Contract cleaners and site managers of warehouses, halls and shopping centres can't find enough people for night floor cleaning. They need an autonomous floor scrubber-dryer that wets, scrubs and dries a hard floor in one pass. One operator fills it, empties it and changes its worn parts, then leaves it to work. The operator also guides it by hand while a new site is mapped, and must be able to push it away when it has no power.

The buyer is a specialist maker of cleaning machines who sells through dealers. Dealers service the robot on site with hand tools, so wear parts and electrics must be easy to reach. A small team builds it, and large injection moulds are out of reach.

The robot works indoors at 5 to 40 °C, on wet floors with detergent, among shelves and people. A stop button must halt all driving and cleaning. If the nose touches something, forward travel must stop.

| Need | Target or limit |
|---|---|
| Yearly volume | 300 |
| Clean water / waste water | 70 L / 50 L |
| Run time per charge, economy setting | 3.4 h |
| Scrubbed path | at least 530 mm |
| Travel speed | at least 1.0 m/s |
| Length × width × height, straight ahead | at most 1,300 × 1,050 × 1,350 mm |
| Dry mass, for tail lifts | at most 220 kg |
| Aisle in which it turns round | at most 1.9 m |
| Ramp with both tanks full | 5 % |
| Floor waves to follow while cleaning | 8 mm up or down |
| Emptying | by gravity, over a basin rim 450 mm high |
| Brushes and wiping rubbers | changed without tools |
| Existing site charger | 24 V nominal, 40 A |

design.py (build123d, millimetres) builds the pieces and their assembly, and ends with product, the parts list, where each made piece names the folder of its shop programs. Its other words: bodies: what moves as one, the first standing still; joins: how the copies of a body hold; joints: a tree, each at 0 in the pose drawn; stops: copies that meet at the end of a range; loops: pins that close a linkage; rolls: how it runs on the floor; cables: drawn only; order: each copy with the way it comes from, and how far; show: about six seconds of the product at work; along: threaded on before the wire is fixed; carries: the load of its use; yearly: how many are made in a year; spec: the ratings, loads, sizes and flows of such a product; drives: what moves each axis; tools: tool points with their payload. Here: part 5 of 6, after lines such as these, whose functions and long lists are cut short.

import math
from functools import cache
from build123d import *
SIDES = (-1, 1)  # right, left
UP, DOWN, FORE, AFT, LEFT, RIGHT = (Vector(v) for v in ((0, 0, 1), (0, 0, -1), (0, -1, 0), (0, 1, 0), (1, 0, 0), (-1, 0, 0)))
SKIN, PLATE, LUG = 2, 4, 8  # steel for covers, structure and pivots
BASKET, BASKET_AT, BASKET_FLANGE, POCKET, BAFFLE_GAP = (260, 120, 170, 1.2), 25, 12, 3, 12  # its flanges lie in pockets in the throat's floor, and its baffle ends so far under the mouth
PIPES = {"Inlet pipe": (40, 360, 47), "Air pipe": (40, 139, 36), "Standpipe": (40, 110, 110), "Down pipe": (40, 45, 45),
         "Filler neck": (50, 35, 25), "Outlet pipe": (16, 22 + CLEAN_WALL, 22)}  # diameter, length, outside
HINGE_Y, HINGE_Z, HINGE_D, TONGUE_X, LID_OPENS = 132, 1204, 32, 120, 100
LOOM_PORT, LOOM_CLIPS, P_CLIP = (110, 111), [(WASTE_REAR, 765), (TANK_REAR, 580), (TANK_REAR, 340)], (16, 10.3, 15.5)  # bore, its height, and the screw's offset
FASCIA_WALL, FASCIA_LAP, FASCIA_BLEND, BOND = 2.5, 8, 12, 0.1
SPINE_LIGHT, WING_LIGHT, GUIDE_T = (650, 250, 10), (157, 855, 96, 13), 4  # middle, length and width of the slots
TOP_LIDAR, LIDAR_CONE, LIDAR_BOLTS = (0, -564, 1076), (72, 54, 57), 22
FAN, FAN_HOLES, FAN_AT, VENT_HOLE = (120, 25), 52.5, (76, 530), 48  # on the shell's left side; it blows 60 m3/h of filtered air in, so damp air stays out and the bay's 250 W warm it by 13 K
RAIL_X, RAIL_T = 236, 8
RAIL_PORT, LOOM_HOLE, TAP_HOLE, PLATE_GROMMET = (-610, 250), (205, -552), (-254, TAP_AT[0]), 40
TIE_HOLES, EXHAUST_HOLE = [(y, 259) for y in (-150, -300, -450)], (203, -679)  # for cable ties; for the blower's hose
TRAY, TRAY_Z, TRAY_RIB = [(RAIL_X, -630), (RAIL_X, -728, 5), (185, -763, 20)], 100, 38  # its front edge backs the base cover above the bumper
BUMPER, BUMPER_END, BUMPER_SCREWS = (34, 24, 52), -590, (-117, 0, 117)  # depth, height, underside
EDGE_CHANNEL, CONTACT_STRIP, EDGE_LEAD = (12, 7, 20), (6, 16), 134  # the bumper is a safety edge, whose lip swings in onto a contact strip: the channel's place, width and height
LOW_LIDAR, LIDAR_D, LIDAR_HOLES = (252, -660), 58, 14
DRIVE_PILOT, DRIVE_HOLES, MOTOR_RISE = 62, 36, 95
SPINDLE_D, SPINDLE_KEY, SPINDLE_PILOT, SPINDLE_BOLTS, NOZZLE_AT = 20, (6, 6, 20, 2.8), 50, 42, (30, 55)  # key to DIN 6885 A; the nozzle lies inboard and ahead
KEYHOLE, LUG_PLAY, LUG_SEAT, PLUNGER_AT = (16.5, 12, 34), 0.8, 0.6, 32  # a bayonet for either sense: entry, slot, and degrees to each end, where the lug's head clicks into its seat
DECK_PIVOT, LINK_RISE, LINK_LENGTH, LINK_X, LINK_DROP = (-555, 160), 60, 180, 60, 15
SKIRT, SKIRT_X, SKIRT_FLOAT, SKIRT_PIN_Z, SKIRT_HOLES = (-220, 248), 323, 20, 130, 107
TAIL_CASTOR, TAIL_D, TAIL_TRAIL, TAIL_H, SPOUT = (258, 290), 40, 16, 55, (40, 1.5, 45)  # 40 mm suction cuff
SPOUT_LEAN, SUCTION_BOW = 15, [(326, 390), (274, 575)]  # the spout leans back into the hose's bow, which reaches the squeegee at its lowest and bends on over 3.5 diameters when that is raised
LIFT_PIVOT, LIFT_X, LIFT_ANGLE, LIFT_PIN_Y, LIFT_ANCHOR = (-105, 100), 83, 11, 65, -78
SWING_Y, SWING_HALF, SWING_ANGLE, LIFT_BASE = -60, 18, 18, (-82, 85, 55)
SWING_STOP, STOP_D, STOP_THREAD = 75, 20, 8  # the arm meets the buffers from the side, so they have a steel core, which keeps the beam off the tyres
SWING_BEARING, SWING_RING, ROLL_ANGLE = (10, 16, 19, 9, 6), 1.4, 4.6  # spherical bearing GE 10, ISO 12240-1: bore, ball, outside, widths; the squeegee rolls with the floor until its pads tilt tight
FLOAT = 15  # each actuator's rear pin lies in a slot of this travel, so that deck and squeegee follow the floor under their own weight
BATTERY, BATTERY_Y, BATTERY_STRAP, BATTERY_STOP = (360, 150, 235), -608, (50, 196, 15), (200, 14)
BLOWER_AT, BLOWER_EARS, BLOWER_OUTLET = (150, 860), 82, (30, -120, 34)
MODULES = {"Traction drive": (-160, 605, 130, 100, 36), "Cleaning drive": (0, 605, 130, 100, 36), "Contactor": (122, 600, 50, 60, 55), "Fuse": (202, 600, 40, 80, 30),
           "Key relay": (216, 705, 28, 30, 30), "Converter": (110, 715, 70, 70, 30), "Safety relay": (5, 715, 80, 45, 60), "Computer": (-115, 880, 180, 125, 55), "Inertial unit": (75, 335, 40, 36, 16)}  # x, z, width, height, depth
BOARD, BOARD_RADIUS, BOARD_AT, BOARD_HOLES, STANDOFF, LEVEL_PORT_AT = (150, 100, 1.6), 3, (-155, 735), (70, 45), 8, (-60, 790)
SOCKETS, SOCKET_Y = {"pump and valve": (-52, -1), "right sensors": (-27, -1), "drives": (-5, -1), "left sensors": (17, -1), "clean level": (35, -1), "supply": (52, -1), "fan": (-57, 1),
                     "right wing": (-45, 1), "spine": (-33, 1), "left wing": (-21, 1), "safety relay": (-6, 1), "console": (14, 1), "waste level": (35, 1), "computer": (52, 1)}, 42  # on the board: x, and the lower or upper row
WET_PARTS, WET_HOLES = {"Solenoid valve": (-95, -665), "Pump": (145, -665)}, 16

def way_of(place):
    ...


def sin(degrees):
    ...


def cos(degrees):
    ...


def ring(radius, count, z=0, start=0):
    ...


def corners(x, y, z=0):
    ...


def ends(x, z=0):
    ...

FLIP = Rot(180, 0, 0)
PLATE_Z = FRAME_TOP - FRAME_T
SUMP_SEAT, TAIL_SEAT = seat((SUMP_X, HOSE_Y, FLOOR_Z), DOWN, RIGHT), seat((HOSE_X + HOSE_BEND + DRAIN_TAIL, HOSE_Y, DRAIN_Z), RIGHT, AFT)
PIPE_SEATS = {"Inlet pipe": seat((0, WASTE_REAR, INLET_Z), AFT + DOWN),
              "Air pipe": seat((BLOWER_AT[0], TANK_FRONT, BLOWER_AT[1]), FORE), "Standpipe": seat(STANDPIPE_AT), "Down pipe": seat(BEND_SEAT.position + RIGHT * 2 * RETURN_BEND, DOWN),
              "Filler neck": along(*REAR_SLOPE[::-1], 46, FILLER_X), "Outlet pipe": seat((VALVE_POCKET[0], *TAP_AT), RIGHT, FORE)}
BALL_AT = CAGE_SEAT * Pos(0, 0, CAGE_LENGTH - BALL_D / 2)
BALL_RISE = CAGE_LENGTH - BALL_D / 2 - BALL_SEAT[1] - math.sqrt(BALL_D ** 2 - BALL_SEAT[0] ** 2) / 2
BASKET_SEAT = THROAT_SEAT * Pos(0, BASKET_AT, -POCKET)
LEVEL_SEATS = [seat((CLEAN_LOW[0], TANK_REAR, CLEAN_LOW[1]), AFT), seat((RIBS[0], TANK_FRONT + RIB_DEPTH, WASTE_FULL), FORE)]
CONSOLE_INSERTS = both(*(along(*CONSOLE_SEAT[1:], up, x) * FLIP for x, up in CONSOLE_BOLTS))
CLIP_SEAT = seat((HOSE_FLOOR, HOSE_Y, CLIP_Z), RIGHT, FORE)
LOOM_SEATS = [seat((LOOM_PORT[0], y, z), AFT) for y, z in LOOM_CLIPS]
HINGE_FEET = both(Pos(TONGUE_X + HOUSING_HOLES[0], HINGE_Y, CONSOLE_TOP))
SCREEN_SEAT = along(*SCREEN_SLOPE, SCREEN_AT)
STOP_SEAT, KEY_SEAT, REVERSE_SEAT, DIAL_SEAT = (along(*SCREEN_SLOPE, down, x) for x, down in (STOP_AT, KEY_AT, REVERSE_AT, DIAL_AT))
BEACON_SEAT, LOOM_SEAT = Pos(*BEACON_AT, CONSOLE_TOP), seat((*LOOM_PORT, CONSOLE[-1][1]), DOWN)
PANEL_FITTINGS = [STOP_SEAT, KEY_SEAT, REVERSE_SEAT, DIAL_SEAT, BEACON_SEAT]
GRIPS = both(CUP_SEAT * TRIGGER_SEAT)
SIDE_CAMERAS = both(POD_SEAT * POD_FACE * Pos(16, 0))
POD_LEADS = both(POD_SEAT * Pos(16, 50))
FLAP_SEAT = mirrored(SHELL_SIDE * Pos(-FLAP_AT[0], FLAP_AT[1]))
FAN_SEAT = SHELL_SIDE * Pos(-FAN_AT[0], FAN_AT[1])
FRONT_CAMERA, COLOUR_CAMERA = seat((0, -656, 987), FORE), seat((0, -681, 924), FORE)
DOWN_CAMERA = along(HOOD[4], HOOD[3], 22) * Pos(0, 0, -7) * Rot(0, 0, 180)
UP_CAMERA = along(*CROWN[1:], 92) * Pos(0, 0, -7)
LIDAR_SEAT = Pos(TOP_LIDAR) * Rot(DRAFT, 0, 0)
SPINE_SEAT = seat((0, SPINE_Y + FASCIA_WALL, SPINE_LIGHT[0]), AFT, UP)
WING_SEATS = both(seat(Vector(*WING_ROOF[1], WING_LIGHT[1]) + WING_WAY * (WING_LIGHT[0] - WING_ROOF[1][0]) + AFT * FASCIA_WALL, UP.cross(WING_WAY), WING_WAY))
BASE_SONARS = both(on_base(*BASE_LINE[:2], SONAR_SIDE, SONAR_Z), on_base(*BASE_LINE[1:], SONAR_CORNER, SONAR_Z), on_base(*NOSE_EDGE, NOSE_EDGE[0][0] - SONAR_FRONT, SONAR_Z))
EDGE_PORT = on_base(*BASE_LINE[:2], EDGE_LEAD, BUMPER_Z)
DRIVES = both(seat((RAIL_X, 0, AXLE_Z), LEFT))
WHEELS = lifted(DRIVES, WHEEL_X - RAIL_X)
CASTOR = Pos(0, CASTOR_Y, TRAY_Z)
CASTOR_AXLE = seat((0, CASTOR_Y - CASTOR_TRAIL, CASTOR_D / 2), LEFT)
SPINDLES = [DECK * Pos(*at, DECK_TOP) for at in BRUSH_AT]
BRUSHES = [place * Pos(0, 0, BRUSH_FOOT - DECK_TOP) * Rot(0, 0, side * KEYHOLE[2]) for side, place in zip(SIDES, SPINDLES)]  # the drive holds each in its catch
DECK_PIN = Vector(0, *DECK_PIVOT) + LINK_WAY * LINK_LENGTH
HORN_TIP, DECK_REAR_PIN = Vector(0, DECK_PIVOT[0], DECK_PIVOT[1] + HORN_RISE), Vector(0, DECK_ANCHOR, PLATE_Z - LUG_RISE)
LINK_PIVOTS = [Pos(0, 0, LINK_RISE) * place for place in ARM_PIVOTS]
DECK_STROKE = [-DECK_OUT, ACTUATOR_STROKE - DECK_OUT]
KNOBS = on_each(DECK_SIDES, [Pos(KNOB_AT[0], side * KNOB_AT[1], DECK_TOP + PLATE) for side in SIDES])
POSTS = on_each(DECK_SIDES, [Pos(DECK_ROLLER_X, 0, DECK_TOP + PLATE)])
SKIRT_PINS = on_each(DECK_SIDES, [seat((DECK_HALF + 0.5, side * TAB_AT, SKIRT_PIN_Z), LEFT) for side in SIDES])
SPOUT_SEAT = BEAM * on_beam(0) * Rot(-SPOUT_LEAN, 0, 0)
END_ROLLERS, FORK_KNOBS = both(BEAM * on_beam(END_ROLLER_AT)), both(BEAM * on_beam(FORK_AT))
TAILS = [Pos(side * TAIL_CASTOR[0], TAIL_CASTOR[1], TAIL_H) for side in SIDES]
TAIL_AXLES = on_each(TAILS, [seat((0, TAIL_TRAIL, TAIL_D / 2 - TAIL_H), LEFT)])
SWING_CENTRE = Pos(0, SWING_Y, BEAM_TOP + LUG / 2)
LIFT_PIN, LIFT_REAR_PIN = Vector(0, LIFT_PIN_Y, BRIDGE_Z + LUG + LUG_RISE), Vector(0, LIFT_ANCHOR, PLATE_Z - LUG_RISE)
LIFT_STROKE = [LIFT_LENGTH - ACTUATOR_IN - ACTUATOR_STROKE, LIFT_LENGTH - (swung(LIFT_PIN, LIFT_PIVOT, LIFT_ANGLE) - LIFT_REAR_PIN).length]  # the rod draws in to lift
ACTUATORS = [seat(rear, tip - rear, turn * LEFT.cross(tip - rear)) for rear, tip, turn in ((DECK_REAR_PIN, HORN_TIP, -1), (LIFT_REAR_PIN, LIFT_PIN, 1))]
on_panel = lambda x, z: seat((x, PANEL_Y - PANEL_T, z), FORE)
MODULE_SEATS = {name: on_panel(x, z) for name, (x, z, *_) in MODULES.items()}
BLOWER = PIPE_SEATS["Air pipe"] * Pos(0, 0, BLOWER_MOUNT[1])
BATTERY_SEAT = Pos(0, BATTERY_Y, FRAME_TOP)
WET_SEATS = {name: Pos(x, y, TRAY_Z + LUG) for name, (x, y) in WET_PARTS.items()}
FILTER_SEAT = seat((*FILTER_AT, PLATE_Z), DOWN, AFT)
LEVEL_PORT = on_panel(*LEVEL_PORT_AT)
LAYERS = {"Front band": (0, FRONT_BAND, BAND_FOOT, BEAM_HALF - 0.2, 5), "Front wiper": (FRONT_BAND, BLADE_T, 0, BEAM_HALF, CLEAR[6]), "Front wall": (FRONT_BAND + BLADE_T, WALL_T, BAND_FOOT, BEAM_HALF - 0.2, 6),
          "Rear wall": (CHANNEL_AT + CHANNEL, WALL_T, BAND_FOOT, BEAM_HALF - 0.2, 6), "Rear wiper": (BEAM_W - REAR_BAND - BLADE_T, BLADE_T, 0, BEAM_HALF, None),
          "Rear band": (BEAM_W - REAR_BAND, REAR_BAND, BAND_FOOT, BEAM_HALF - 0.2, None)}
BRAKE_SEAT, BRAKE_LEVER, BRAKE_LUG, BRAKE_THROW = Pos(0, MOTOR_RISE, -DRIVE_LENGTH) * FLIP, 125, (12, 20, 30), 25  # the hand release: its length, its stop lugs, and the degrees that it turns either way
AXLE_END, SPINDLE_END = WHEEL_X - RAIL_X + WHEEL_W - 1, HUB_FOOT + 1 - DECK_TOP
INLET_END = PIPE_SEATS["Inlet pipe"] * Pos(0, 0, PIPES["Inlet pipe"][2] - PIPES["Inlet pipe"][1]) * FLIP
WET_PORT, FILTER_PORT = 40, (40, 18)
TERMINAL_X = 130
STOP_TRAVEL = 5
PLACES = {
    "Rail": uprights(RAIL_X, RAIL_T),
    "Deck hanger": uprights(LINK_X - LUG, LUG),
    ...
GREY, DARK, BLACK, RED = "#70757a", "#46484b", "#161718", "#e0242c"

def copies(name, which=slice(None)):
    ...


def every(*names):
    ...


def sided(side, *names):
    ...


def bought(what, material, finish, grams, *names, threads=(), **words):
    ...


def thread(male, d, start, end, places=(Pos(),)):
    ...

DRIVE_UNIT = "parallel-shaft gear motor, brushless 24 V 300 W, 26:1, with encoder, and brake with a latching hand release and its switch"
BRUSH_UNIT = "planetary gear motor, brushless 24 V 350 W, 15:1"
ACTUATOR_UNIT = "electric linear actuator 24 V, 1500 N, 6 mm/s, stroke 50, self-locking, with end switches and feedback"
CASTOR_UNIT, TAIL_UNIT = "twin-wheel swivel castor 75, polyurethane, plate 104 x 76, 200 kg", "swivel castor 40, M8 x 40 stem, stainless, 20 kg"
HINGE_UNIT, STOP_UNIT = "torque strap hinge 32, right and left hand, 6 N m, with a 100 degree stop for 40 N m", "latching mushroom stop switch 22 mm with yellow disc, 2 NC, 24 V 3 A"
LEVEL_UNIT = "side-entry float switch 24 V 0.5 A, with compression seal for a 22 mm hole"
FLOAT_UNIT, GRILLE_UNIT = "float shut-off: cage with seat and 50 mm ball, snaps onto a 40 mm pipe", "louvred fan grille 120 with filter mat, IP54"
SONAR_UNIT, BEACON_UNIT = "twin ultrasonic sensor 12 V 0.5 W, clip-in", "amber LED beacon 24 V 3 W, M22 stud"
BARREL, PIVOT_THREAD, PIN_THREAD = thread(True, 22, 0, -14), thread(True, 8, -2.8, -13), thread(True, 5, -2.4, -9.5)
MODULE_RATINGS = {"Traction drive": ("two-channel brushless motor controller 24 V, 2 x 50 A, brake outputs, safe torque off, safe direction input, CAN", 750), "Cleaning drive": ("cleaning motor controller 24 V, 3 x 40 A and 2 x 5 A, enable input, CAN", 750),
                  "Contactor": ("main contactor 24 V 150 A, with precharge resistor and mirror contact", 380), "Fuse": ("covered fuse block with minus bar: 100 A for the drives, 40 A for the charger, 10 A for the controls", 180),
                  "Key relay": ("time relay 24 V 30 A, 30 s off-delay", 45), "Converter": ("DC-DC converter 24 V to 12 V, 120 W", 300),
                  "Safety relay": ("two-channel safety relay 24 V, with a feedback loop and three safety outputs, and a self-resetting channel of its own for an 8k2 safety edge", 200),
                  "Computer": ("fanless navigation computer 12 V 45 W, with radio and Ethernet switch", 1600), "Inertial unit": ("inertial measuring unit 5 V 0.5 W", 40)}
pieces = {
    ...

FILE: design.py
    **bought("buffer pin 20 x 15, polyurethane 90 Shore A on a 14 mm steel core, M8 x 8 stud, hexagon socket", "rubber PU on steel", "black rubber", 23, "Buffer", threads=thread(True, STOP_THREAD, 0, -LUG)),
    **bought("self-adhesive slide pad 30 x 40 x 0.8", "UHMW-PE", "white plastic", 1, "Slide pad"),
    **bought("rubber cable bush for a 30 mm hole in a 6 mm wall", "rubber", "black rubber", 5, "Console grommet"),
    **bought("rubber cable bush for a 40 mm hole in a 6 mm wall", "rubber", "black rubber", 7, "Plate grommet"),
    **bought("rubber cable bush for a 40 mm hole in an 8 mm wall", "rubber", "black rubber", 8, "Tray grommet"),
    **bought("rubber cable bush for a 16 mm hole in a 4 mm wall", "rubber", "black rubber", 1.5, "Panel grommet"),
    **bought("blind rubber plug for a 26 mm hole in a 6 mm wall", "rubber", "black rubber", 4, "Access plug"),
    **bought("one-piece nylon cable clamp 16, for an M5 screw", "pa6", "black plastic", 2, "Loom clip"),
    **bought("spring band hose clip 40 x 12", "spring steel", "blackened steel", 14, "Hose band"),
    **bought("self-adhesive foam pad 40 x 46 x 6", "foam", "black", 2, "Battery pad"),
    **bought("ring nut M12 x 1", "pa6", "grey plastic", 0.5, "Camera nut", threads=thread(False, 12, 0, 4)),
    **bought("ring nut M22 x 1.5", "pa6", "grey plastic", 3, "Panel nut", threads=thread(False, 22, 0, 6)),
    **bought("lock nut M30 x 1.5", "pa6", "grey plastic", 4, "Socket nut", threads=thread(False, 30, 0, 5)),
    **bought(DRIVE_UNIT, "aluminium, steel and copper", "black paint", 7000, "Drive case", threads=thread(False, 8, 0, -16, corners(DRIVE_HOLES, DRIVE_HOLES))),
    **bought(DRIVE_UNIT, "steel", "bright steel", 540, "Drive shaft", threads=thread(False, 8, AXLE_END, AXLE_END - 19)),
    **bought(DRIVE_UNIT, "steel", "red paint", 160, "Brake lever"),
    **bought(BRUSH_UNIT, "aluminium, steel and copper", "black paint", 4300, "Brush motor", threads=thread(False, 6, 0, 14, ring(SPINDLE_BOLTS, 4, start=45))),
    **bought(BRUSH_UNIT, "steel", "bright steel", 200, "Brush spindle", threads=thread(False, 6, SPINDLE_END, SPINDLE_END + 16)),
    **bought(ACTUATOR_UNIT, "aluminium and zinc", "aluminium", 673, "Actuator"),
    **bought(ACTUATOR_UNIT, "stainless steel", "chrome", 217, "Actuator rod"),
    **bought(CASTOR_UNIT, "steel", "zinc steel", 350, "Castor plate"),
    **bought(CASTOR_UNIT, "steel", "black paint", 540, "Castor fork"),
    **bought(CASTOR_UNIT, "polyurethane on nylon", "black plastic", 130, "Castor wheel"),
    **bought(TAIL_UNIT, "stainless steel", "stainless steel", 38, "Tail stem", threads=thread(True, 8, 0, 40)),
    **bought(TAIL_UNIT, "stainless steel", "stainless steel", 55, "Tail fork"),
    **bought(TAIL_UNIT, "polyurethane", "grey plastic", 26, "Tail wheel"),
    **bought(HINGE_UNIT, "zinc", f"{GREY} paint", 110, "Right leaf", "Left leaf"),
    **bought(HINGE_UNIT, "zinc", f"{GREY} paint", 160, "Hinge housing"),
    **bought("disc brush 305, polypropylene bristles, three bayonet lugs", "PP", "#d9a066 plastic", 1200, "Brush"),
    **bought("corrugated drain hose 32, with cuff and cap", "TPE", "#5c6064 plastic", 180, "Drain hose"),
    **bought("push-on vented cap 50", "rubber EPDM", "blue rubber", 26, "Filler cap"),
    **bought("push-on rubber elbow 40, 90 degrees", "rubber EPDM", "black rubber", 60, "Inlet elbow"),
    **bought(LEVEL_UNIT, "PP", "black plastic", 18, "Level switch"),
    **bought(LEVEL_UNIT, "rubber EPDM", "black rubber", 4, "Level seal"),

    **bought("angle shut-off valve with a compression nut for 16 mm pipe, 10 mm spout", "PP", "black plastic", 35, "Tap"),
    **bought("hose nozzle M10, 10 mm", "brass", "brass", 16, "Nozzle", threads=thread(True, 10, 0, -10)),
    **bought(FLOAT_UNIT, "PP", "white plastic", 40, "Float cage"),
    **bought(FLOAT_UNIT, "PP", "white plastic", 7, "Float ball"),
    **bought("return bend 40, 180 degrees, with welding sockets", "HDPE", "black plastic", 62, "Return bend"),
    **bought("spin-weld tank elbow, 90 degrees, with a beaded tail for 32 mm hose", "HDPE", "black plastic", 28, "Drain elbow"),
    **bought(GRILLE_UNIT, "ABS", f"{GREY} plastic", 90, "Vent grille"),
    **bought(GRILLE_UNIT, "felt", "white", 3, "Filter mat"),
    **{name: bought(what, "PP and steel", finish, grams, name, threads=thread(False, 4, 0, 10, ends(WET_HOLES)))[name] for name, what, finish, grams in (
        ("Solenoid valve", "solenoid valve 24 V 8 W, normally closed, 10 mm", "black plastic", 260), ("Pump", "diaphragm pump 24 V 30 W, 3 L/min", "black plastic", 650))},
    **bought("water strainer 10 mm, 100 mesh, with a bowl that unscrews by hand", "PP and stainless steel", "white plastic", 160, "Filter"),
    **bought("axial fan 120 x 120 x 25, 24 V 4 W, 135 m3/h", "pbt, glass-filled", "black plastic", 172, "Fan"),
    **bought("sealed contact strip for safety edges 6 x 16, 8k2, 24 V, self-adhesive", "TPE", "black rubber", 75, "Contact strip"),
    **bought("bypass vacuum blower 24 V 450 W, with muffler", "steel and copper", "black paint", 2900, "Blower"),
    **bought("LiFePO4 battery 25.6 V 100 Ah, with protection, thermistor and touch-proof plug-in terminals, CAN", "cells in a steel case", "black paint", 23000, "Battery"),
    **{name: bought(what, "aluminium and FR4", "dark grey paint", grams, name)[name] for name, (what, grams) in MODULE_RATINGS.items()},
    **bought("planar lidar 12 V 3 W, Ethernet", "aluminium and PC", "#2a2b2d plastic", 180, "Low lidar", threads=thread(False, 4, 0, 8, ends(LIDAR_HOLES))),
    **bought("3D lidar 12 V 7 W, Ethernet", "aluminium and PC", "#3a3b3d plastic", 270, "Top lidar", threads=thread(False, 4, 0, 8, ends(LIDAR_BOLTS))),
    **bought("depth camera 5 V 2.5 W, USB", "aluminium and glass", "#606366 plastic", 70, "Depth camera"),
    **bought("colour camera 5 V 1 W, USB, M12 barrel", "aluminium and glass", "#e4e4e4 plastic", 5, "Colour camera", threads=thread(True, 12, 0, -13)),
    **bought("sealed depth camera 5 V 2.5 W, USB", "aluminium and glass", "#2a2b2d plastic", 90, "Side camera"),
    **bought(SONAR_UNIT, "ABS", "#2a2b2d plastic", 24, "Base sonar", "Side sonar"),
    **bought(SONAR_UNIT, "aluminium", "aluminium", 0.2, "Base sonar ring", "Side sonar ring"),
    **bought("white LED lamp 12 V 2 W, clip-in", "PC", "white plastic", 20, "Lamp"),
    **bought("LED light bar 12 V 3 W, 250 long, self-adhesive", "silicone and FR4", "white plastic", 10, "Spine light"),
    **bought("LED light bar 12 V 1.2 W, 96 long, self-adhesive", "silicone and FR4", "white plastic", 4, "Wing light"),
    **bought(BEACON_UNIT, "ABS", f"{GREY} plastic", 50, "Beacon base", threads=BARREL),
    **bought(BEACON_UNIT, "PC", "#f0a010 plastic", 22, "Beacon lens"),
    **bought(STOP_UNIT, "pa6", "yellow plastic", 42, "Stop body", threads=BARREL),
    **bought(STOP_UNIT, "pa6", "red plastic", 14, "Stop head"),
    **bought("panel key switch 22 mm, 24 V 3 A", "zinc alloy", "chrome", 56, "Key switch", threads=BARREL),
    **bought("panel selector switch 22 mm, 2 positions, 24 V 3 A", "pa6", "black plastic", 38, "Reverse switch", threads=BARREL),
    **bought("panel speed dial 22 mm, 10 kilohm", "ABS", "white plastic", 30, "Dial", threads=BARREL),
    **bought("touchscreen 7 inch, 12 V 5 W", "glass and aluminium", "black plastic", 480, "Screen"),
    **bought("sealed hold-to-run grip switch 24 V 1 A, snap-in", "pa6", "black plastic", 25, "Grip switch"),
    **bought("snap-in membrane vent plug 10", "pa6", "grey plastic", 1, "Vent plug"),
    **bought("touch-proof charging socket M30, 24 V 40 A, with interlock contact", "pa6", "black plastic", 45, "Charge socket", threads=thread(True, 30, 0, -14)),
}

HANDS = ("right", "left")
bodies = {
    "frame": ["Top plate-1"],
    "castor fork": ["Castor fork-1"],
    "deck arm": [*every("Deck arm", "Cross shaft", "Horn", "Arm bush"), "Eye screw-2", "Eye nut-2"],
    "deck": copies("Pivot washer", slice(6, None)) + every("Deck plate", "Deck tower", "Tower screw", "Tower nut", "Brush motor", "Motor screw", "Nozzle", "Front blade", "Front strip", "Front strip screw", "Skirt rail", "Roller post", "Deck roller screw", "Knob sleeve",
                  "Deck knob", "Skirt pin", "Skirt nut"),
    "deck actuator": ["Actuator-1", "Eye screw-1", "Eye nut-1"],
    "deck rod": ["Actuator rod-1"],
    "lift arm": [*every("Lift base", "Lift cheek", "Lift bridge", "Lift bush", "Buffer", "Swing screw", "Swing ring", "Swing nut", "Actuator lug"), "Eye screw-4", "Eye nut-4"],
    "lift actuator": ["Actuator-2", "Eye screw-3", "Eye nut-3"],
    "lift rod": ["Actuator rod-2"],
    "swing ball": ["Swing ball-1"],
    "squeegee": every("Swing arm", "Swing bearing", "Slide pad", "Beam", *LAYERS, "Spout", "End plug", "Band screw", "Band stud", "Wing nut", "End roller screw", "Right castor bracket", "Left castor bracket", "Bracket screw", "Tail stem", "Tail nut",
                      "Knob nut", "Tail knob", "Fork knob", "Channel sleeve", "End roller nut"),  # the tail knobs raise the castors by up to 10, which sets how far the wipers bend
    "lid": every("Lid", "Leaf insert", "Right leaf", "Left leaf", "Leaf screw"),
    "stop head": ["Stop head-1"],
    "float ball": ["Float ball-1"],
}


def joint(name, kind, on, moves, at, axis, **words):
    return {"name": name, "type": kind, "on": on, "moves": moves, "at": list(at), "axis": list(axis), **words}


joints = [
    joint("castor swivel", "hinge", "frame", "castor fork", CASTOR.position, UP),
    joint("deck float", "turn-slide", "frame", "deck actuator", DECK_REAR_PIN, FORE, about=list(LEFT), range={"slide": [0, FLOAT]}, holds_by="load"),
    joint("deck lift", "slide", "deck actuator", "deck rod", DECK_REAR_PIN, way_of(ACTUATORS[0]), range=DECK_STROKE, after={"deck float.slide": 0}),
    joint("deck arm swing", "hinge", "frame", "deck arm", (0, *DECK_PIVOT), LEFT),
    joint("deck level", "hinge", "deck arm", "deck", DECK_PIN, LEFT),
    joint("squeegee float", "turn-slide", "frame", "lift actuator", LIFT_REAR_PIN, FORE, about=list(LEFT), range={"slide": [0, FLOAT]}, holds_by="load"),
    joint("squeegee lift", "slide", "lift actuator", "lift rod", LIFT_REAR_PIN, -way_of(ACTUATORS[1]), range=LIFT_STROKE, after={"squeegee float.slide": 0}),
    joint("lift arm swing", "hinge", "frame", "lift arm", (0, *LIFT_PIVOT), LEFT),
    joint("squeegee swing", "hinge", "lift arm", "swing ball", SWING_CENTRE.position, UP, range=[-SWING_ANGLE, SWING_ANGLE], holds_by="load"),
    joint("squeegee roll", "hinge", "swing ball", "squeegee", SWING_CENTRE.position, AFT, range=[-ROLL_ANGLE, ROLL_ANGLE], holds_by="load", after={"squeegee float.slide": 0, "squeegee lift": LIFT_STROKE[1]}),
    joint("shut-off", "slide", "frame", "float ball", BALL_AT.position, UP, range=[0, BALL_RISE], holds_by="load"),
    joint("lid", "hinge", "frame", "lid", (0, HINGE_Y, HINGE_Z), RIGHT, range=[0, LID_OPENS], holds_by=["Right leaf-1", "Hinge housing-1"]),  # 12 N m against 9 shut, and 2 open on a 10 degree slope
    joint("stop button", "slide", "frame", "stop head", STOP_SEAT.position, -way_of(STOP_SEAT), range=[0, STOP_TRAVEL], holds_by=["Stop head-1", "Stop body-1"]),
]
stops = [{"joint": "squeegee swing", "at": -SWING_ANGLE, "between": ["Swing arm-1", "Buffer-2"]}, {"joint": "squeegee swing", "at": SWING_ANGLE, "between": ["Swing arm-1", "Buffer-1"]},
         {"joint": "lid", "at": 0, "between": ["Lid-1", "Lid seal-1"]}, {"joint": "lid", "at": LID_OPENS, "between": ["Right leaf-1", "Hinge housing-1"]},
         {"joint": "stop button", "at": STOP_TRAVEL, "between": ["Stop head-1", "Stop body-1"]}]
stops += [{"joint": name, "at": at, "between": [f"Eye screw-{n}", f"Float lug-{n}"]} for name, n in (("deck float.slide", 1), ("squeegee float.slide", 3)) for at in (0, FLOAT)]
stops += [{"joint": "squeegee roll", "at": side * ROLL_ANGLE, "between": ["Slide pad-1", "Lift base-1"]} for side in SIDES]
stops += [{"joint": "shut-off", "at": at, "between": ["Float ball-1", "Float cage-1"]} for at in (0, BALL_RISE)]
loops = [{"between": ["deck rod", "deck arm"], "at": list(HORN_TIP), "axis": list(LEFT)}, {"between": ["lift rod", "lift arm"], "at": list(LIFT_PIN), "axis": list(LEFT)}]
drives = [{"joint": name, "by": [f"Actuator-{n}", f"Actuator rod-{n}"], "rated": 1500, "peak": 1500, "speed": 6, "brake": True} for n, name in ((1, "deck lift"), (2, "squeegee lift"))]
for side, hand in enumerate(HANDS):
    n = side + 1
    bodies |= {
        f"{hand} wheel": sided(side, "Drive shaft", "Wheel key", "Wheel rim", "Tyre", "Wheel washer", "Wheel screw", "Wheel cover", "Cover screw", "Hub cap", "Cap screw"),
        f"{hand} castor wheel": sided(side, "Castor wheel"),
        f"{hand} brake lever": sided(side, "Brake lever"),
        f"{hand} link": [f"Deck link-{n}", *copies("Link bush")[side::2]],
        f"{hand} brush": sided(side, "Brush spindle", "Spindle key", "Brush hub", "Hub washer", "Hub screw", "Plunger", "Brush"),
        f"{hand} skirt": [f"{hand.title()} carrier-1", *sided(side, "Skirt blade", "Skirt strip", "Skirt screw")],
        f"{hand} deck roller": sided(side, "Deck roller"),
        f"{hand} end roller": sided(side, "End roller"),
        f"{hand} tail fork": sided(side, "Tail fork"),
        f"{hand} tail wheel": sided(side, "Tail wheel"),
    }
    joints += [
        joint(f"{hand} wheel", "hinge", "frame", f"{hand} wheel", WHEELS[side].position, LEFT),
        joint(f"{hand} brake release", "hinge", "frame", f"{hand} brake lever", PLACES["Brake lever"][side].position, LEFT, range=[-BRAKE_THROW, BRAKE_THROW], holds_by=[f"Brake lever-{n}", f"Drive case-{n}"]),
        joint(f"{hand} castor roll", "hinge", "castor fork", f"{hand} castor wheel", CASTOR_AXLE.position, LEFT),
        joint(f"{hand} link swing", "hinge", "frame", f"{hand} link", LINK_PIVOTS[side].position, LEFT),
        joint(f"{hand} brush", "hinge", "deck", f"{hand} brush", SPINDLES[side].position, UP * -SIDES[side]),
        joint(f"{hand} skirt float", "slide", "deck", f"{hand} skirt", SKIRT_PINS[2 * side].position, UP, range=[0, SKIRT_FLOAT], holds_by="load"),
        joint(f"{hand} deck roller", "hinge", "deck", f"{hand} deck roller", POSTS[side].position, UP),
        joint(f"{hand} end roller", "hinge", "squeegee", f"{hand} end roller", END_ROLLERS[side].position, UP),
        joint(f"{hand} tail swivel", "hinge", "squeegee", f"{hand} tail fork", TAILS[side].position, UP),
        joint(f"{hand} tail roll", "hinge", f"{hand} tail fork", f"{hand} tail wheel", TAIL_AXLES[side].position, LEFT),
    ]
    stops += [{"joint": f"{hand} skirt float", "at": at, "between": [f"{hand.title()} carrier-1", f"Skirt pin-{2 * side + 1}"]} for at in (0, SKIRT_FLOAT)]
    stops += [{"joint": f"{hand} brake release", "at": way * BRAKE_THROW, "between": [f"Brake lever-{n}", f"Drive case-{n}"]} for way in SIDES]
    loops += [{"between": [f"{hand} link", "deck"], "at": list(LINK_PIVOTS[2 + side].position), "axis": list(LEFT)}]
    drives += [{"joint": f"{hand} wheel", "by": [f"Drive case-{n}", f"Drive shaft-{n}"], "rated": 20, "peak": 60, "speed": 690, "brake": True},
               {"joint": f"{hand} brush", "by": [f"Brush motor-{n}", f"Brush spindle-{n}"], "rated": 14, "peak": 33, "speed": 1260}]


def joined(kind, firsts, seconds):
    """Each of firsts to its share of seconds."""
    return [[first, seconds[k * len(seconds) // len(firsts)], kind] for k, first in enumerate(firsts)]


joins = [
    # MIG fillet welds in steel and TIG in stainless, the long seams in stitches 25 long at 100; hot-air welds all round in polyethylene
    *joined("weld", every("Rail", "Deck hanger", "Lift hanger", "Float lug", "Rim pad", "Battery stop", "Right side plate", "Left side plate", "Side gusset"), ["Top plate-1"]),
    *joined("weld", copies("Side gusset"), every("Right side plate", "Left side plate")),
    *joined("weld", copies("Side gusset"), copies("Rail")),
    *joined("weld", every("Rail", "Tray rib"), ["Castor tray-1"]),
    *joined("weld", copies("Rail"), ["Tray rib-1"]),
    *joined("weld", every("Deck arm", "Horn"), ["Cross shaft-1"]),
    *joined("weld", copies("Deck tower"), ["Deck plate-1"]),
    *joined("weld", copies("Roller post"), copies("Skirt rail")),
    *joined("weld", copies("Lift cheek"), ["Lift base-1"]),
    *joined("weld", every("Lift cheek", "Actuator lug"), ["Lift bridge-1"]),
    *joined("weld", every("Front wall", "Rear wall", "Spout"), ["Beam-1"]),
    *joined("weld", copies("Channel sleeve"), ["Front wall-1"]),
    *joined("weld", copies("Band stud"), ["Rear wall-1"]),
    *joined("weld", every("Inlet pipe", "Drain elbow", "Air pipe"), ["Waste tank-1"]),
    *joined("weld", every("Standpipe", "Down pipe"), ["Return bend-1"]),
    *joined("weld", every("Right grip cup", "Left grip cup"), ["Console-1"]),
    ["Standpipe-1", "Air pipe-1", "weld"],
    *joined("weld", every("Filler neck", "Outlet pipe"), ["Clean tank-1"]),
    *joined("weld", every("Base cover", "Front sill", "Side sill"), ["Base rim-1"]),
    ["Bumper-1", "Bumper backing-1", "overmould"],
    *joined("overmould", copies("Tyre"), copies("Wheel rim")),
    *joined("press", [*copies("Clean tank insert"), *copies("Loom insert")[1:]], ["Clean tank-1"]),
    *joined("press", [*every("Waste tank insert", "Blower insert", "Clip insert"), "Loom insert-1"], ["Waste tank-1"]),
    *joined("press", copies("Foot insert"), ["Tank foot-1"]),
    *joined("press", copies("Leaf insert"), ["Lid-1"]),
    *joined("press", copies("Pod insert"), every("Right pod", "Left pod")),
    # The bushes are sold oversize for an H7 seat, and are drawn as fitted
    *joined("press", copies("Arm bush"), 2 * copies("Deck arm")),
    *joined("press", copies("Link bush"), 2 * copies("Deck link")),
    *joined("press", copies("Lift bush"), copies("Lift cheek")),
    *joined("press", copies("Ear bush"), ["Panel-1"]),
    ["Swing bearing-1", "Swing arm-1", "press"],
    # Soft pieces, 0.6 to 1 tight
    *joined("press", every("Lid seal", "Blower seal", "Filler cap", "Inlet elbow", "Drain hose", "Flap"), every("Waste tank", "Blower", "Filler neck", "Inlet pipe", "Drain elbow", "Charge socket")),
    *joined("press", copies("Level seal"), every("Clean tank", "Waste tank")),
    ["Hose band-1", "Drain hose-1", "clamp"],
    ["Tap-1", "Outlet pipe-1", "press"],  # its compression nut squeezes a grip ring and a seal onto the pipe
    *joined("snap", copies("Brush"), copies("Brush hub")),
    *joined("snap", copies("Base sonar"), ["Base cover-1"]),
    *joined("snap", copies("Side sonar"), every("Right side plate", "Left side plate")),
    *joined("snap", copies("Lamp"), copies("Lamp bezel")),
    *joined("snap", every("Vent plug", "Access plug"), ["Console-1"]),
    ["Flap-1", "Front shell-1", "snap"],
    *joined("snap", every("Drain hose", "Float cage"), every("Hose clip", "Down pipe")),
    *joined("snap", copies("Grip switch"), every("Right grip cup", "Left grip cup")),
    *joined("snap", copies("End plug"), [copies("Channel sleeve")[k] for k in (0, -1)]),
    # Methacrylate on the covers, pressure-sensitive tape under pads and lights
    *joined("glue", every("Fascia", "Splash wall", "Shell bracket", "Shell hook"), ["Front shell-1"]),
    *joined("glue", every("Bezel", "Spine light guide", "Wing light guide"), ["Fascia-1"]),
    *joined("glue", every("Spine light", "Wing light"), every("Spine light guide", "Wing light guide")),
    ["Bezel cap-1", "Bezel-1", "glue"],
    *joined("glue", copies("Lamp bezel"), ["Base cover-1"]),
    *joined("glue", copies("Slide pad"), ["Swing arm-1"]),
    *joined("glue", copies("Battery pad"), ["Battery-1"]),
    ["Contact strip-1", "Bumper-1", "glue"],
    ["Basket-1", "Waste tank-1", "rests"],
]


def put(names, way=None, travel=0):
    return {"put": names, **({"from": list(way), "travel": travel} if way else {})}


def lead(names, *moves):
    """Put in along several straight moves, given from its place outward."""
    return {"put": names, "path": [list(move) for move in moves]}


def fit(name, which=slice(None), travel=50, sense=1):
    """Copies that come in along their own axes, a step for each direction."""
    steps = {}
    for copy, place in zip(copies(name, which), PLACES[name][which]):
        steps.setdefault(tuple(round(sense * v, 5) + 0 for v in way_of(place)), []).append(copy)
    return [put(names, way, travel) for way, names in steps.items()]


def group(name, steps, way, travel, *further):
    """Built aside, then put in as one."""
    return [{"group": name, "steps": steps}, lead([f"@{name}"], way * travel, *further) if further else put([f"@{name}"], way, travel)]


def on_seat(name, place, travel=60):
    return put([f"{name}-1"], way_of(place), travel)


def outward(side):
    return LEFT * SIDES[side]


def each_side(steps):
    return [step for side in (0, 1) for step in steps(side)]


def through_screen(copy, place, depth):
    """From inside the console, out through the screen's window."""
    inside = place.position - way_of(place) * depth
    below = SCREEN_SEAT.position - way_of(SCREEN_SEAT) * depth
    return lead([copy], inside - place.position, below - inside, way_of(SCREEN_SEAT) * (depth + 80))


def wheel_steps(side):
    return [put(sided(side, "Wheel key"), Plane(DRIVES[side]).x_dir, 30),
            *group(f"{HANDS[side]} wheel", [put(sided(side, "Wheel rim")), {"put": sided(side, "Tyre"), "in_place": "poured"}], outward(side), 80),
            *(put(sided(side, name), outward(side), 50) for name in ("Wheel washer", "Wheel screw", "Wheel cover", "Cover screw", "Hub cap", "Cap screw"))]


def skirt_steps(side):
    hand, out = HANDS[side], outward(side)
    skirt = [put([f"{hand.title()} carrier-1"]), put(sided(side, "Skirt blade"), out, 30), put(sided(side, "Skirt strip"), out, 30), put(sided(side, "Skirt screw"), -out, 40)]
    return [*group(f"{hand} skirt rail", [put(sided(side, "Skirt rail")), put(sided(side, "Roller post"), UP, 60), *group(f"{hand} skirt", skirt, out, 60), put(sided(side, "Skirt pin"), out, 50),
                                          put(sided(side, "Skirt nut"), -out, 20), put(sided(side, "Deck roller"), UP, 40), put(sided(side, "Deck roller screw"), UP, 50)], out, 120),
            lead(sided(side, "Knob sleeve"), UP * 55, out * 100),
            *(lead([knob], UP * 42, (POSTS[side].position - place.position) * 0.4, out * 120) for knob, place in zip(sided(side, "Deck knob"), KNOBS[2 * side:]))]


FIRST, SECOND = slice(0, 1), slice(1, 2)
order = [
    put(["Top plate-1"]),
    put(every("Deck hanger", "Lift hanger", "Float lug"), DOWN, 220),
    put(copies("Rail"), DOWN, 260),
    put(["Castor tray-1"], DOWN, 100),
    put(["Tray rib-1"], DOWN, 140),
    put(every("Right side plate", "Left side plate"), DOWN, 260),
    put(copies("Side gusset"), DOWN, 260),
    put(every("Rim pad", "Battery stop"), UP, 20),
    put(every("Plate grommet", "Tray grommet"), UP, 50),
    *each_side(lambda side: [put(sided(side, "Side sonar", "Side sonar ring"), outward(side), 40)]),
    *group("clean tank", [put(["Clean tank-1"]), *fit("Clean tank insert"), *fit("Loom insert", slice(1, 3)), *(on_seat(name, PIPE_SEATS[name], 110) for name in ("Filler neck", "Outlet pipe")),
                          on_seat("Tap", PIPE_SEATS["Outlet pipe"], 110), on_seat("Filler cap", PIPE_SEATS["Filler neck"]), put(["Level switch-1", "Level seal-1"], AFT, 100)], UP, 80),
    *group("waste tank", [put(["Waste tank-1"]), *fit("Waste tank insert"), *fit("Blower insert"), *fit("Loom insert", FIRST), on_seat("Clip insert", CLIP_SEAT, 120),
                          on_seat("Inlet pipe", PIPE_SEATS["Inlet pipe"], PIPES["Inlet pipe"][1] + 100), on_seat("Drain elbow", SUMP_SEAT),
                          *group("standpipe", [put(["Air pipe-1"]), put(["Standpipe-1"], UP + AFT, 40), put(["Return bend-1"], UP, 40), put(["Down pipe-1"], DOWN, 160), put(["Float cage-1", "Float ball-1"], DOWN, 120)],
                                 AFT, 190, RIGHT * 100, UP * 340),
                          lead(["Inlet elbow-1"], way_of(INLET_END) * 40, FORE * 40, UP * 220), put(["Level switch-2", "Level seal-2"], FORE, 160),
                          *group("tank foot", [put(["Tank foot-1"]), *fit("Foot insert")], DOWN, 100), *fit("Floor screw", travel=360)], UP, 460),
    *fit("Tank screw", travel=280),
    put(every("Tank strap", "Loom clip"), AFT, 100),
    *fit("Strap screw"),
    *fit("Loom screw", travel=100),
    put(every("Castor plate", "Castor fork", "Castor wheel"), DOWN, 80),
    *fit("Castor screw", travel=110),
    *each_side(lambda side: [lead(sided(side, "Drive case", "Drive shaft", "Brake lever"), outward(side) * -76, AFT * 260)]),
    *fit("Drive screw", travel=90),
    *group("lift arm", [put(["Lift base-1"]), put(copies("Lift cheek"), UP, 80), put(["Lift bridge-1"], UP, 60), put(copies("Actuator lug"), UP, 40), *fit("Lift bush", travel=30), *fit("Buffer", travel=80),
                        *group("swing arm", [put(["Swing arm-1"]), put(["Swing bearing-1", "Swing ball-1"], UP, 20), *fit("Slide pad"), put(["Swing ring-1"], DOWN, 20), put(["Swing ring-2"], UP, 20)], AFT, 200),
                        put(["Swing screw-1"], UP, 80), put(["Swing nut-1"], DOWN, 20)], DOWN, 130),
    *fit("Pivot washer", slice(4, 6), 240),
    *fit("Hanger screw", slice(4, 6), 240),
    *fit("Hanger nut", slice(4, 6), 15),
    put(["Actuator-2", "Actuator rod-2"], AFT, 400),
    *fit("Eye screw", slice(2, 4), 45),
    *fit("Eye nut", slice(2, 4), 20),
    *group("deck", [put(["Deck plate-1"]), put(copies("Deck tower"), UP, 20),
                    *group("deck arm", [put(["Cross shaft-1"]), *each_side(lambda side: [put(sided(side, name), outward(side), 80) for name in ("Horn", "Deck arm")]), *fit("Arm bush", travel=30),
                                        put(["Actuator-1", "Actuator rod-1"], UP, 90), *fit("Eye screw", SECOND), *fit("Eye nut", SECOND)], UP, 120),
                    *each_side(lambda side: group(f"{HANDS[side]} link", [put(sided(side, "Deck link")), *fit("Link bush", slice(side, 4, 2))], UP, 120)),
                    *fit("Pivot washer", slice(6, None), 270), *fit("Tower screw", travel=270), *fit("Tower nut", travel=15),
                    *(put(sided(side, "Brush motor", "Brush spindle"), UP, 240) for side in (0, 1)), *fit("Motor screw"), *fit("Nozzle", travel=220),
                    put(copies("Spindle key"), LEFT, 20), put(copies("Brush hub"), DOWN, 40), put(copies("Plunger"), DOWN, 40), *fit("Hub washer"), *fit("Hub screw"), put(["Front blade-1"], FORE, 20), put(["Front strip-1"], FORE, 20), *fit("Front strip screw")], DOWN, 290),
    *fit("Pivot washer", slice(0, 4), 270),
    *fit("Hanger screw", slice(0, 4), 270),
    *fit("Hanger nut", slice(0, 4), 15),
    *fit("Eye screw", FIRST, 45),
    *fit("Eye nut", FIRST, 20),
    put(every(*WET_PARTS), FORE, 160),
    *fit("Wet part screw", travel=120),
    put(["Filter-1"], AFT, 120),
    *fit("Filter screw", travel=160),
    *each_side(wheel_steps),
    put(copies("Panel spacer"), FORE, 40),
    *group("panel", [put(["Panel-1"]), *fit("Ear bush"), put(every(*MODULES, "Panel grommet"), FORE, 60), *fit("Module screw", travel=80),
                     *fit("Standoff", travel=80), put(["IO board-1"], FORE, 140), *fit("Board screw", travel=140)], FORE, 60, UP * 12, FORE * 240),
    *fit("Tie screw", travel=160),
    lead(copies("Foot screw")[:3], UP * 40, FORE * 280),
    *fit("Blower mount", travel=300),
    *group("blower", [put(["Blower-1"]), put(["Blower seal-1"], AFT, 30)], FORE, 280),
    *fit("Blower screw", travel=280),
    *group("battery", [put(["Battery-1"]), put(copies("Battery pad"), UP, 30)], UP, 16, FORE * 260),
    lead(["Battery strap-1"], UP * 20, FORE * 220),
    lead(copies("Foot screw")[3:], UP * 260, FORE * 220),
    *group("base cover", [put(["Base cover-1"]), put(["Base rim-1"], UP, 20), put(every("Front sill", "Side sill"), UP, 20), *fit("Lamp bezel", sense=-1), *fit("Lamp"),
                          *(put([sonar, *copies("Base sonar ring")[2 * k:2 * k + 2]], way_of(place), 40) for k, (sonar, place) in enumerate(zip(copies("Base sonar"), BASE_SONARS))),
                          *group("bumper", [put(["Bumper backing-1"]), {"put": ["Bumper-1"], "in_place": "poured"}], FORE, 220),
                          *fit("Bumper screw"), *fit("Bumper nut"), *fit("Backing screw"), put(["Contact strip-1"], DOWN, 30)], UP, 10, FORE * 320),
    *fit("Rim screw"),
    *fit("Low lidar"),
    *fit("Low lidar screw", travel=290),
    *group("front shell", [put(["Front shell-1"]), put(["Fascia-1"], AFT, 280), *fit("Shell bracket", sense=-1, travel=260),
                           *each_side(lambda side: group(f"{HANDS[side]} hook", [put(sided(side, "Shell hook")), put(sided(side, "Locating pin"), DOWN, 100)], AFT, 80)),
                           put(["Splash wall-1"], AFT, 30), put(["Fan-1"], -way_of(FAN_SEAT), 100), put(every("Vent grille", "Filter mat"), way_of(FAN_SEAT), 60), *fit("Fan screw"), *fit("Fan nut", travel=40),
                           put(["Spine light guide-1"], AFT, 230), put(["Spine light-1"], AFT, 230),
                           *fit("Wing light guide", travel=230), *fit("Wing light", travel=230),
                           *group("bezel", [put(["Bezel-1"]), put(["Top lidar-1"], -Plane(LIDAR_SEAT).y_dir, 200), *fit("Top lidar screw", travel=200), *fit("Depth camera", travel=200, sense=-1),
                                            *fit("Colour camera"), *fit("Camera nut", travel=200), *fit("Camera screw", travel=200), put(["Bezel cap-1"], AFT, 20)], FORE, 260),
                           on_seat("Charge socket", FLAP_SEAT), put(["Socket nut-1"], -way_of(FLAP_SEAT), 60), on_seat("Flap", FLAP_SEAT)], UP, 45, FORE * 320),
    *fit("Shell screw", travel=290),
    *group("console", [put(["Console-1"]), *(lead([copy], DOWN * 70, RIGHT * place.position.X, AFT * 400) for copy, place in zip(copies("Hinge plate"), HINGE_FEET)), *fit("Hinge plate screw"),
                       on_seat("Console grommet", LOOM_SEAT), put(["Stop body-1", "Stop head-1"], way_of(STOP_SEAT), 60), on_seat("Key switch", KEY_SEAT), on_seat("Reverse switch", REVERSE_SEAT), on_seat("Dial", DIAL_SEAT),
                       put(["Beacon base-1", "Beacon lens-1"], UP, 40), *(through_screen(copy, place, depth) for copy, place, depth in zip(copies("Panel nut")[::-1], PANEL_FITTINGS[::-1], (100, 20, 42, 42, 46))),
                       put(["Right grip cup-1"], RIGHT, 130), put(["Left grip cup-1"], LEFT, 130),
                       *each_side(lambda side: [lead(sided(side, "Grip switch"), way_of(GRIPS[side]) * 9, outward(side) * 120)]), *fit("Vent plug"),
                       put(["Right pod-1"], RIGHT, 30), put(["Left pod-1"], LEFT, 30), *fit("Pod insert"), *fit("Pod screw"), *fit("Side camera"), *fit("Side camera screw")], way_of(CONSOLE_INSERTS[0]), 320),
    *fit("Console screw", travel=420),
    *fit("Access plug"),
    on_seat("Screen", SCREEN_SEAT),
    *fit("Screen screw"),
    on_seat("Hose clip", CLIP_SEAT, 100),
    on_seat("Clip screw", CLIP_SEAT, 100),
    *group("drain hose", [put(["Drain hose-1"]), put(["Hose band-1"], LEFT, 40)], RIGHT, 160),
    put(["Lid seal-1"], UP, 160),
    lead(["Basket-1"], way_of(BASKET_SEAT) * (POCKET + 2), Plane(BASKET_SEAT).y_dir * -48, way_of(BASKET_SEAT) * 300),
    *group("lid", [put(["Lid-1"]), *fit("Leaf insert", travel=200), *each_side(lambda side: [put([f"{HANDS[side].title()} leaf-1", *sided(side, "Hinge housing")], outward(side), 200)]), *fit("Leaf screw", travel=200)], UP, 200),
    *fit("Housing screw"),
    *(put([brush], DOWN, 90) | {"turn": {"at": list(place.position), "axis": list(UP), "angle": -side * KEYHOLE[2]}} for brush, place, side in zip(copies("Brush"), BRUSHES, SIDES)),
    *each_side(skirt_steps),
    *group("squeegee", [put(["Beam-1"]), put(every("Front wall", "Rear wall"), DOWN, 50), put(["Spout-1"], UP, 20), put(copies("Channel sleeve"), DOWN, 70), *fit("Band stud"), put(copies("End plug"), DOWN, 70),
                        put(["Rear wiper-1"], AFT, 100), put(["Rear band-1"], AFT, 100), *fit("Wing nut"), put(["Front wiper-1"], DOWN, 70), put(["Front band-1"], DOWN, 70), *fit("Band screw"),
                        *fit("End roller"), *fit("End roller screw"), *fit("End roller nut", travel=70),
                        put(every("Right castor bracket", "Left castor bracket"), UP, 60), *fit("Bracket screw"),
                        *each_side(lambda side: [put(sided(side, "Tail stem", "Tail fork", "Tail wheel"), DOWN, 110)]), *fit("Tail nut"), *fit("Knob nut"), *fit("Tail knob")], AFT, 160),
    *fit("Fork knob"),
]


def cable(d, finish, *stations):
    """Through points of the frame, or (body, point); it leaves and ends in line with its first and last two."""
    on_bodies, points = zip(*((s[0], Vector(s[1])) if isinstance(s, tuple) and isinstance(s[0], str) else ("frame", Vector(s)) for s in stations))
    ways = [b - a for a, b in zip(points, points[1:])]
    return {"d": d, "finish": finish, "through": [[body, list(at), list((a + b).normalized())] for body, at, a, b in zip(on_bodies, points, [ways[0], *ways], [*ways, ways[-1]])]}


def lead_wire(d, *stations):
    return cable(d, "black rubber", *stations)


def plug(name, end, x=0, reach=25):
    """The way out of a module's upper (1) or lower (-1) plug."""
    return [(MODULE_SEATS[name] * Pos(x, end * (MODULES[name][3] / 2 + 6 + out), 10)).position for out in (0, reach)]


def plug_bend(name, end, x, radius, degrees, toward=FORE):
    """The way out of a module's plug, in an arc."""
    start = plug(name, end, x)[0]
    return [start + (UP * end * sin(turn) + toward.normalized() * (1 - cos(turn))) * radius for turn in range(0, degrees + 1, 15)]


def into(way_out):
    return way_out[::-1]


def board_plug(name):
    x, end = SOCKETS[name]
    return [(on_panel(*BOARD_AT) * Pos(x, end * (SOCKET_Y + out), STANDOFF + BOARD[2] + 5)).position for out in (0, 25)]


def behind(place, depth, reach=20, x=0):
    """The way out of the back of a sensor, lamp or switch."""
    return [(place * Pos(x, 0, -depth - out)).position for out in (0, reach)]


def down_loom(side, dx, dy):
    """Behind the battery and through the top plate."""
    x, y = side * (LOOM_HOLE[0] + dx), LOOM_HOLE[1] + dy
    return [(x, -522, 420), (x, y, 320), (x, y, 270)]


def port(name, end):
    place, (r, z) = (FILTER_SEAT, FILTER_PORT) if name == "Filter" else (WET_SEATS[name], ({"Solenoid valve": 34, "Pump": 44}[name], WET_PORT))
    return [(place * Pos(0, end * (r + out), z)).position for out in (0, 12)]


def on(body, points):
    return [(body, point) for point in points]

TERMINALS = [BATTERY_SEAT.position + Vector(side * TERMINAL_X, 50, BATTERY[2] + 8) for side in SIDES]
CONSOLE_HUB, LOOM_BEND, BAY_HUB = Vector(LOOM_PORT[0], 170, 1010), Vector(125, 154, 280), Vector(80, -582, 690)  # where the console loom branches
SHELL_HUB, SHELL_SPLIT, CHARGE_SPLIT = Vector(-70, -605, 950), Vector(-180, -570, 770), Vector(110, -600, 690)  # and those of the shell
THROUGH_CLIPS = [(place * Pos(0, along_, P_CLIP[1])).position for place in LOOM_SEATS for along_ in (-8, 8)]
EXHAUST = BLOWER * Pos(BLOWER_OUTLET) * Rot(-90, 0, 0)

# Supply rails
#   25.6 V battery rail, 100 Ah pack on plug-in terminals, 25 mm2 to the fuse block: 100 A for the contactor, 40 A for the charging socket's 10 mm2 cores, 10 A for the key relay.
#   24 V drive rail behind the contactor, 16 mm2, 43 A at full power; the controllers keep the sum of their peaks under 130 A:
#     traction drive, 2 x 50 A: each wheel motor (13 A, 40 A peak) with its brake and encoder, by a 10 mm hybrid cable;
#     cleaning drive, 3 x 40 A and 2 x 5 A: brush motors (17 A, 40 A peak) and blower (19 A) by 9 mm cables, actuators (2 A) and their feedback by 5 mm cables.
#   24 V control rail behind the key relay, 4 A by two-core leads looped through the converter's plug. The key feeds the relay's coil; 30 s after it is turned off, nothing draws current.
#     Safety relay; and the input and output board (CAN), which feeds the fan (0.2 A), switches pump (1.3 A), valve (0.35 A) and beacon,
#     makes its own 12 V for the lamps, the light bars and the ultrasonic sensors (RS-485), and reads speed dial, both level switches, the safety relay's state and, at 24 V, each grip and the reverse switch.
#   The safety relay's stop inputs are the stop button's two contacts and the key (console loom), the charging socket's interlock and the contactor's mirror contact.
#     Its outputs are the contactor's coil, the traction drive's safe torque off and the cleaning drive's enable: any stop input stops all motors and closes the brakes, and the board shuts off the water.
#   The bumper's contact strip has the relay's other channel, which leaves the contactor in. It stops the cleaning drive and works the traction drive's safe direction input:
#     the wheels brake and can't turn forward, but the robot backs off 100 mm, by itself or by the grips in reverse, and the channel resets when the strip is free.
#   Each brake's hand lever frees its wheel without power; its switch, in the hybrid cable, bars the traction drive meanwhile.
#   By hand, the dial gives the speed and the reverse switch the sense: both grips drive straight, one alone turns the robot toward its side, and none brakes it.
#   The computer stops the work when the clean tank is low or the waste tank is full, and lifts deck and squeegee before it shuts down.
# Cable ties hold the looms to the rails. Every hose end has its ear clip or cuff, and the pump's outlet a Y-piece; these are not drawn
cables = [
    cable(9, "red rubber", TERMINALS[1] + LEFT * 11, TERMINALS[1] + LEFT * 50, (202, -532, 526), *into(plug("Fuse", -1, reach=12))),
    cable(9, "red rubber", *plug("Fuse", 1, reach=8), (165, -511, 672), *into(plug("Contactor", 1, 8, 15))),
    cable(8, "red rubber", *plug("Contactor", -1, -8), (70, -511, 505), *into(plug("Cleaning drive", -1, 30, 15))),
    cable(8, "red rubber", *plug("Contactor", -1, 8, 50), (0, -511, 460), *into(plug("Traction drive", -1, 32, 35))),
    lead_wire(8, TERMINALS[0] + RIGHT * 11, TERMINALS[0] + RIGHT * 25, (-185, -548, 533), (-195, -526, 512), *into(plug("Traction drive", -1, -10, 15))),
    lead_wire(8, TERMINALS[0] + LEFT * 11, TERMINALS[0] + LEFT * 50, (-10, -548, 535), (30, -526, 526), (45, -518, 495), (25, -516, 467), (-12, -514, 472), *into(plug("Cleaning drive", -1, -30, 42))),
    lead_wire(7, TERMINALS[0] + UP * 6, TERMINALS[0] + UP * 22, (-60, -562, 562), (100, -574, 556), (172, -556, 545), (192, -528, 524), *into(plug("Fuse", -1, -10, 12))),
    lead_wire(4, TERMINALS[0] + LEFT * 50 + DOWN * 8, TERMINALS[0] + LEFT * 50 + UP * 30, (-60, -552, 660), (-45, -530, 685), *into(plug("Cleaning drive", 1, -18, 10))),
    lead_wire(9, *plug_bend("Cleaning drive", 1, 34, 30, 60, LEFT * 2 + FORE), (62, -532, 698), (68, -560, 730), (62, -595, 795), (BLOWER * Pos(-76, -20, 100)).position, (BLOWER * Pos(-46, 0, 100)).position),
    # The charging lead lies in a loop, so that the shell comes off: two cores, and the interlock's pair
    lead_wire(16, *behind(FLAP_SEAT, 32), (-190, -610, 590), (-130, -650, 572), (-40, -655, 580), (10, -650, 660), (10, -635, 740), (65, -620, 755), CHARGE_SPLIT),
    cable(7, "red rubber", CHARGE_SPLIT, (140, -565, 662), (172, -530, 672), *into(plug("Fuse", 1, -8, 16))),
    lead_wire(7, CHARGE_SPLIT, (150, -572, 640), (166, -540, 570), (184, -522, 534), *into(plug("Fuse", -1, 8, 12))),
    lead_wire(3, CHARGE_SPLIT, (70, -590, 730), (30, -560, 756), *into(plug("Safety relay", 1, 10, 7))),
    # Control rail, stop circuit and bus
    lead_wire(5, *plug("Fuse", 1, 9)[:1], *plug("Key relay", -1, -5)[:1]),
    lead_wire(5, *plug("Key relay", -1, 5, 10), (200, -526, 660), (150, -526, 655), *into(plug("Converter", -1, 15, 8))),
    lead_wire(5, *plug_bend("Converter", -1, -5, 20, 105, RIGHT), *into(plug_bend("Safety relay", -1, 8, 20, 90, LEFT))),
    lead_wire(5, *plug("Converter", -1, -15, 6), (40, -530, 668), (-70, -525, 668), *into(board_plug("supply"))),
    lead_wire(5, *plug("Converter", 1, -15, 12), (40, -530, 808), (-40, -528, 785), *into(plug("Computer", -1, 45, 12))),
    lead_wire(5, *plug("Safety relay", -1, 20, 8), (70, -511, 664), *into(plug("Contactor", 1, -10, 10))),
    lead_wire(4, *plug("Safety relay", -1, -5)[:1], *plug("Cleaning drive", 1)[:1]),
    lead_wire(4, *plug("Safety relay", -1, -20, 8), (-80, -520, 674), *into(plug("Traction drive", 1, 15, 8))),
    lead_wire(4, *plug("Safety relay", -1, -13, 8), (-80, -532, 676), *into(plug("Traction drive", 1, 22, 8))),
    lead_wire(3, *board_plug("safety relay"), (-130, -532, 800), (-60, -540, 780), (-25, -530, 762), *into(plug("Safety relay", 1, -20, 7))),
    lead_wire(4, *behind(EDGE_PORT, -EDGE_CHANNEL[0], 16), EDGE_PORT.position + RIGHT * 16, (262, -616, 110), (262, -612, 225), (RAIL_X + RAIL_T, *RAIL_PORT), (RAIL_X - 10, *RAIL_PORT), (203, -590, 254), *into(down_loom(1, -5, -13)),
              (200, -562, 560), (140, -590, 640), (60, -585, 730), (10, -560, 756), *into(plug("Safety relay", 1, -5, 7))),
    lead_wire(5, *plug("Computer", -1, 10, 8), *board_plug("computer")[:1]),
    lead_wire(3, *plug("Inertial unit", 1, reach=60), (84, -524, 480), (84, -524, 640), (58, -524, 700), (56, -511, 770), (30, -511, 830), (10, -511, 950), (-30, -511, 978), *into(plug("Computer", 1, 50, 15))),
    lead_wire(4, *board_plug("drives")[:1], *plug("Traction drive", 1)[:1]),
    lead_wire(4, *plug("Traction drive", 1, 30, 6), (-80, -511, 678), *into(plug("Cleaning drive", 1, -30, 6))),
    lead_wire(3, *behind(LEVEL_SEATS[1] * FLIP, 16, 10), *behind(LEVEL_PORT * FLIP, -14, 24), (-85, -532, 800), *into(board_plug("waste level"))),
    # The shell's sensors, lights and fan share a loom, which hangs in a loop
    lead_wire(5, *behind(LIDAR_SEAT, 0, 30), (-35, -575, 1000), SHELL_HUB),
    *(lead_wire(4, *behind(place, depth, reach), (-45, -595, z), SHELL_HUB) for place, depth, reach, z in ((UP_CAMERA, 13, 20, 990), (FRONT_CAMERA, 22, 20, 975), (COLOUR_CAMERA, 13, 30, 945), (DOWN_CAMERA, 22, 30, 915))),
    *(lead_wire(3, *behind(place * FLIP, BOND + GUIDE_T + 2.5), (place.position.X / 2 - 20, -638, 890), SHELL_HUB) for place in (*WING_SEATS, SPINE_SEAT)),
    lead_wire(3, *behind(FAN_SEAT * Pos(0, FAN[0] / 2, -15) * Rot(90, 0, 0), 0, 15), (200, -600, 962), (40, -600, 962), SHELL_HUB),
    lead_wire(14, SHELL_HUB, (-75, -625, 850), (-75, -630, 680), (-125, -620, 625), (-180, -595, 680), SHELL_SPLIT),
    lead_wire(10, SHELL_SPLIT, (-140, -605, 870), *into(plug_bend("Computer", 1, -12, 50, 180))),
    *(lead_wire(3, SHELL_SPLIT, (BOARD_AT[0] + SOCKETS[name][0], -542, 803), *into(board_plug(name))) for name in ("fan", "right wing", "spine", "left wing")),
    # The console loom runs down the back in three clips, takes up the clean tank's level switch, and runs forward under the top plate
    *(lead_wire(4, *behind(place, depth, 15), CONSOLE_HUB + UP * 25, CONSOLE_HUB) for place, depth in ((STOP_SEAT, 40), (KEY_SEAT, 36), (REVERSE_SEAT, 36), (BEACON_SEAT, 16), (SCREEN_SEAT, 24))),
    lead_wire(3, *behind(DIAL_SEAT, 15, 7), (-155, 242, 1132), CONSOLE_HUB + UP * 25, CONSOLE_HUB),
    *(lead_wire(3, *behind(grip, 0, 10), (side * 178, 278, 1087), (side * 165, 230, 1070), CONSOLE_HUB + UP * 25, CONSOLE_HUB) for side, grip in zip(SIDES, GRIPS)),
    *(lead_wire(4, camera.position - way_of(camera) * 14, *behind(hole, 0), (hole.position.X / 2, 110, 1050), CONSOLE_HUB + UP * 25, CONSOLE_HUB) for camera, hole in zip(SIDE_CAMERAS, POD_LEADS)),
    lead_wire(3, *behind(LEVEL_SEATS[0] * FLIP, 16, 10), (80, 178, 300), LOOM_BEND),
    lead_wire(16, CONSOLE_HUB, (LOOM_PORT[0], 125, 930), (*LOOM_PORT, 870), (*LOOM_PORT, 825), *THROUGH_CLIPS[:2], (LOOM_PORT[0], 132, 688), (LOOM_PORT[0], 158, 632), *THROUGH_CLIPS[2:], LOOM_BEND, (165, 110, 260),
              (214, -40, 269), (222, -450, 268), (216, -510, 246), *into(down_loom(1, 7, 4)), (218, -545, 500), (195, -558, 580), (130, -578, 635), BAY_HUB),
    lead_wire(6, BAY_HUB, (58, -572, 745), (40, -540, 757), *into(plug("Safety relay", 1, 20, 7))),
    lead_wire(4, BAY_HUB, (130, -558, 715), (154, -535, 725), (162, -511, 740), (200, -511, 748), *into(plug("Key relay", 1, reach=10))),
    lead_wire(9, BAY_HUB, (0, -588, 760), (-80, -596, 840), (-100, -602, 900), *into(plug_bend("Computer", 1, 15, 45, 180))),
    lead_wire(6, BAY_HUB, (10, -588, 730), (-110, -550, 795), *into(board_plug("console"))),
    lead_wire(3, BAY_HUB, (0, -575, 675), (-95, -535, 664), *into(board_plug("clean level"))),
    # Pump and valve
    lead_wire(5, *board_plug("pump and valve"), (-240, -548, 650), *down_loom(-1, 7, 4), (-180, -590, 240), (-95, -665, 225), (-95, -665, 194)),
    lead_wire(5, (-95, -649, 180), (-95, -625, 190), (30, -625, 250), (145, -665, 268), (145, -665, 243)),
    # Clean water from the tap to the brushes, and waste water from the squeegee to its tank
    cable(12, "clear", (*TAP_HOLE, 269), (*TAP_HOLE, 255), (-250, -305, 226), (-228, -250, 226), (-220, -170, 262), (-218, 30, 272), (-208, 84, 266), *into(port("Filter", -1))),
    cable(12, "clear", *port("Filter", 1), (-56, 60, 268), (-100, -30, 272), (-100, -150, 272), (-80, -280, 272), (-80, -470, 272), (-92, -560, 230), (-95, -590, 160), *into(port("Solenoid valve", 1))),
    cable(12, "clear", *port("Solenoid valve", -1), (-55, -742, 148), (110, -745, 148), *into(port("Pump", -1))),
    cable(44, "#2a2b2d rubber", *on("squeegee", behind(SPOUT_SEAT * FLIP, 6, SPOUT[2] + 30)), *((0, *at) for at in SUCTION_BOW), *into(behind(PIPE_SEATS["Inlet pipe"] * FLIP, 5, 90))),
    # The blower's wet air leaves under the castor's tray, outside the covers
    cable(34, "#2a2b2d rubber", *behind(EXHAUST, 0, 20), (196, -590, 630), (EXHAUST_HOLE[0], -662, 480), (*EXHAUST_HOLE, 360), (*EXHAUST_HOLE, PLATE_Z), (*EXHAUST_HOLE, TRAY_Z), (*EXHAUST_HOLE, BUMPER[2])),
]
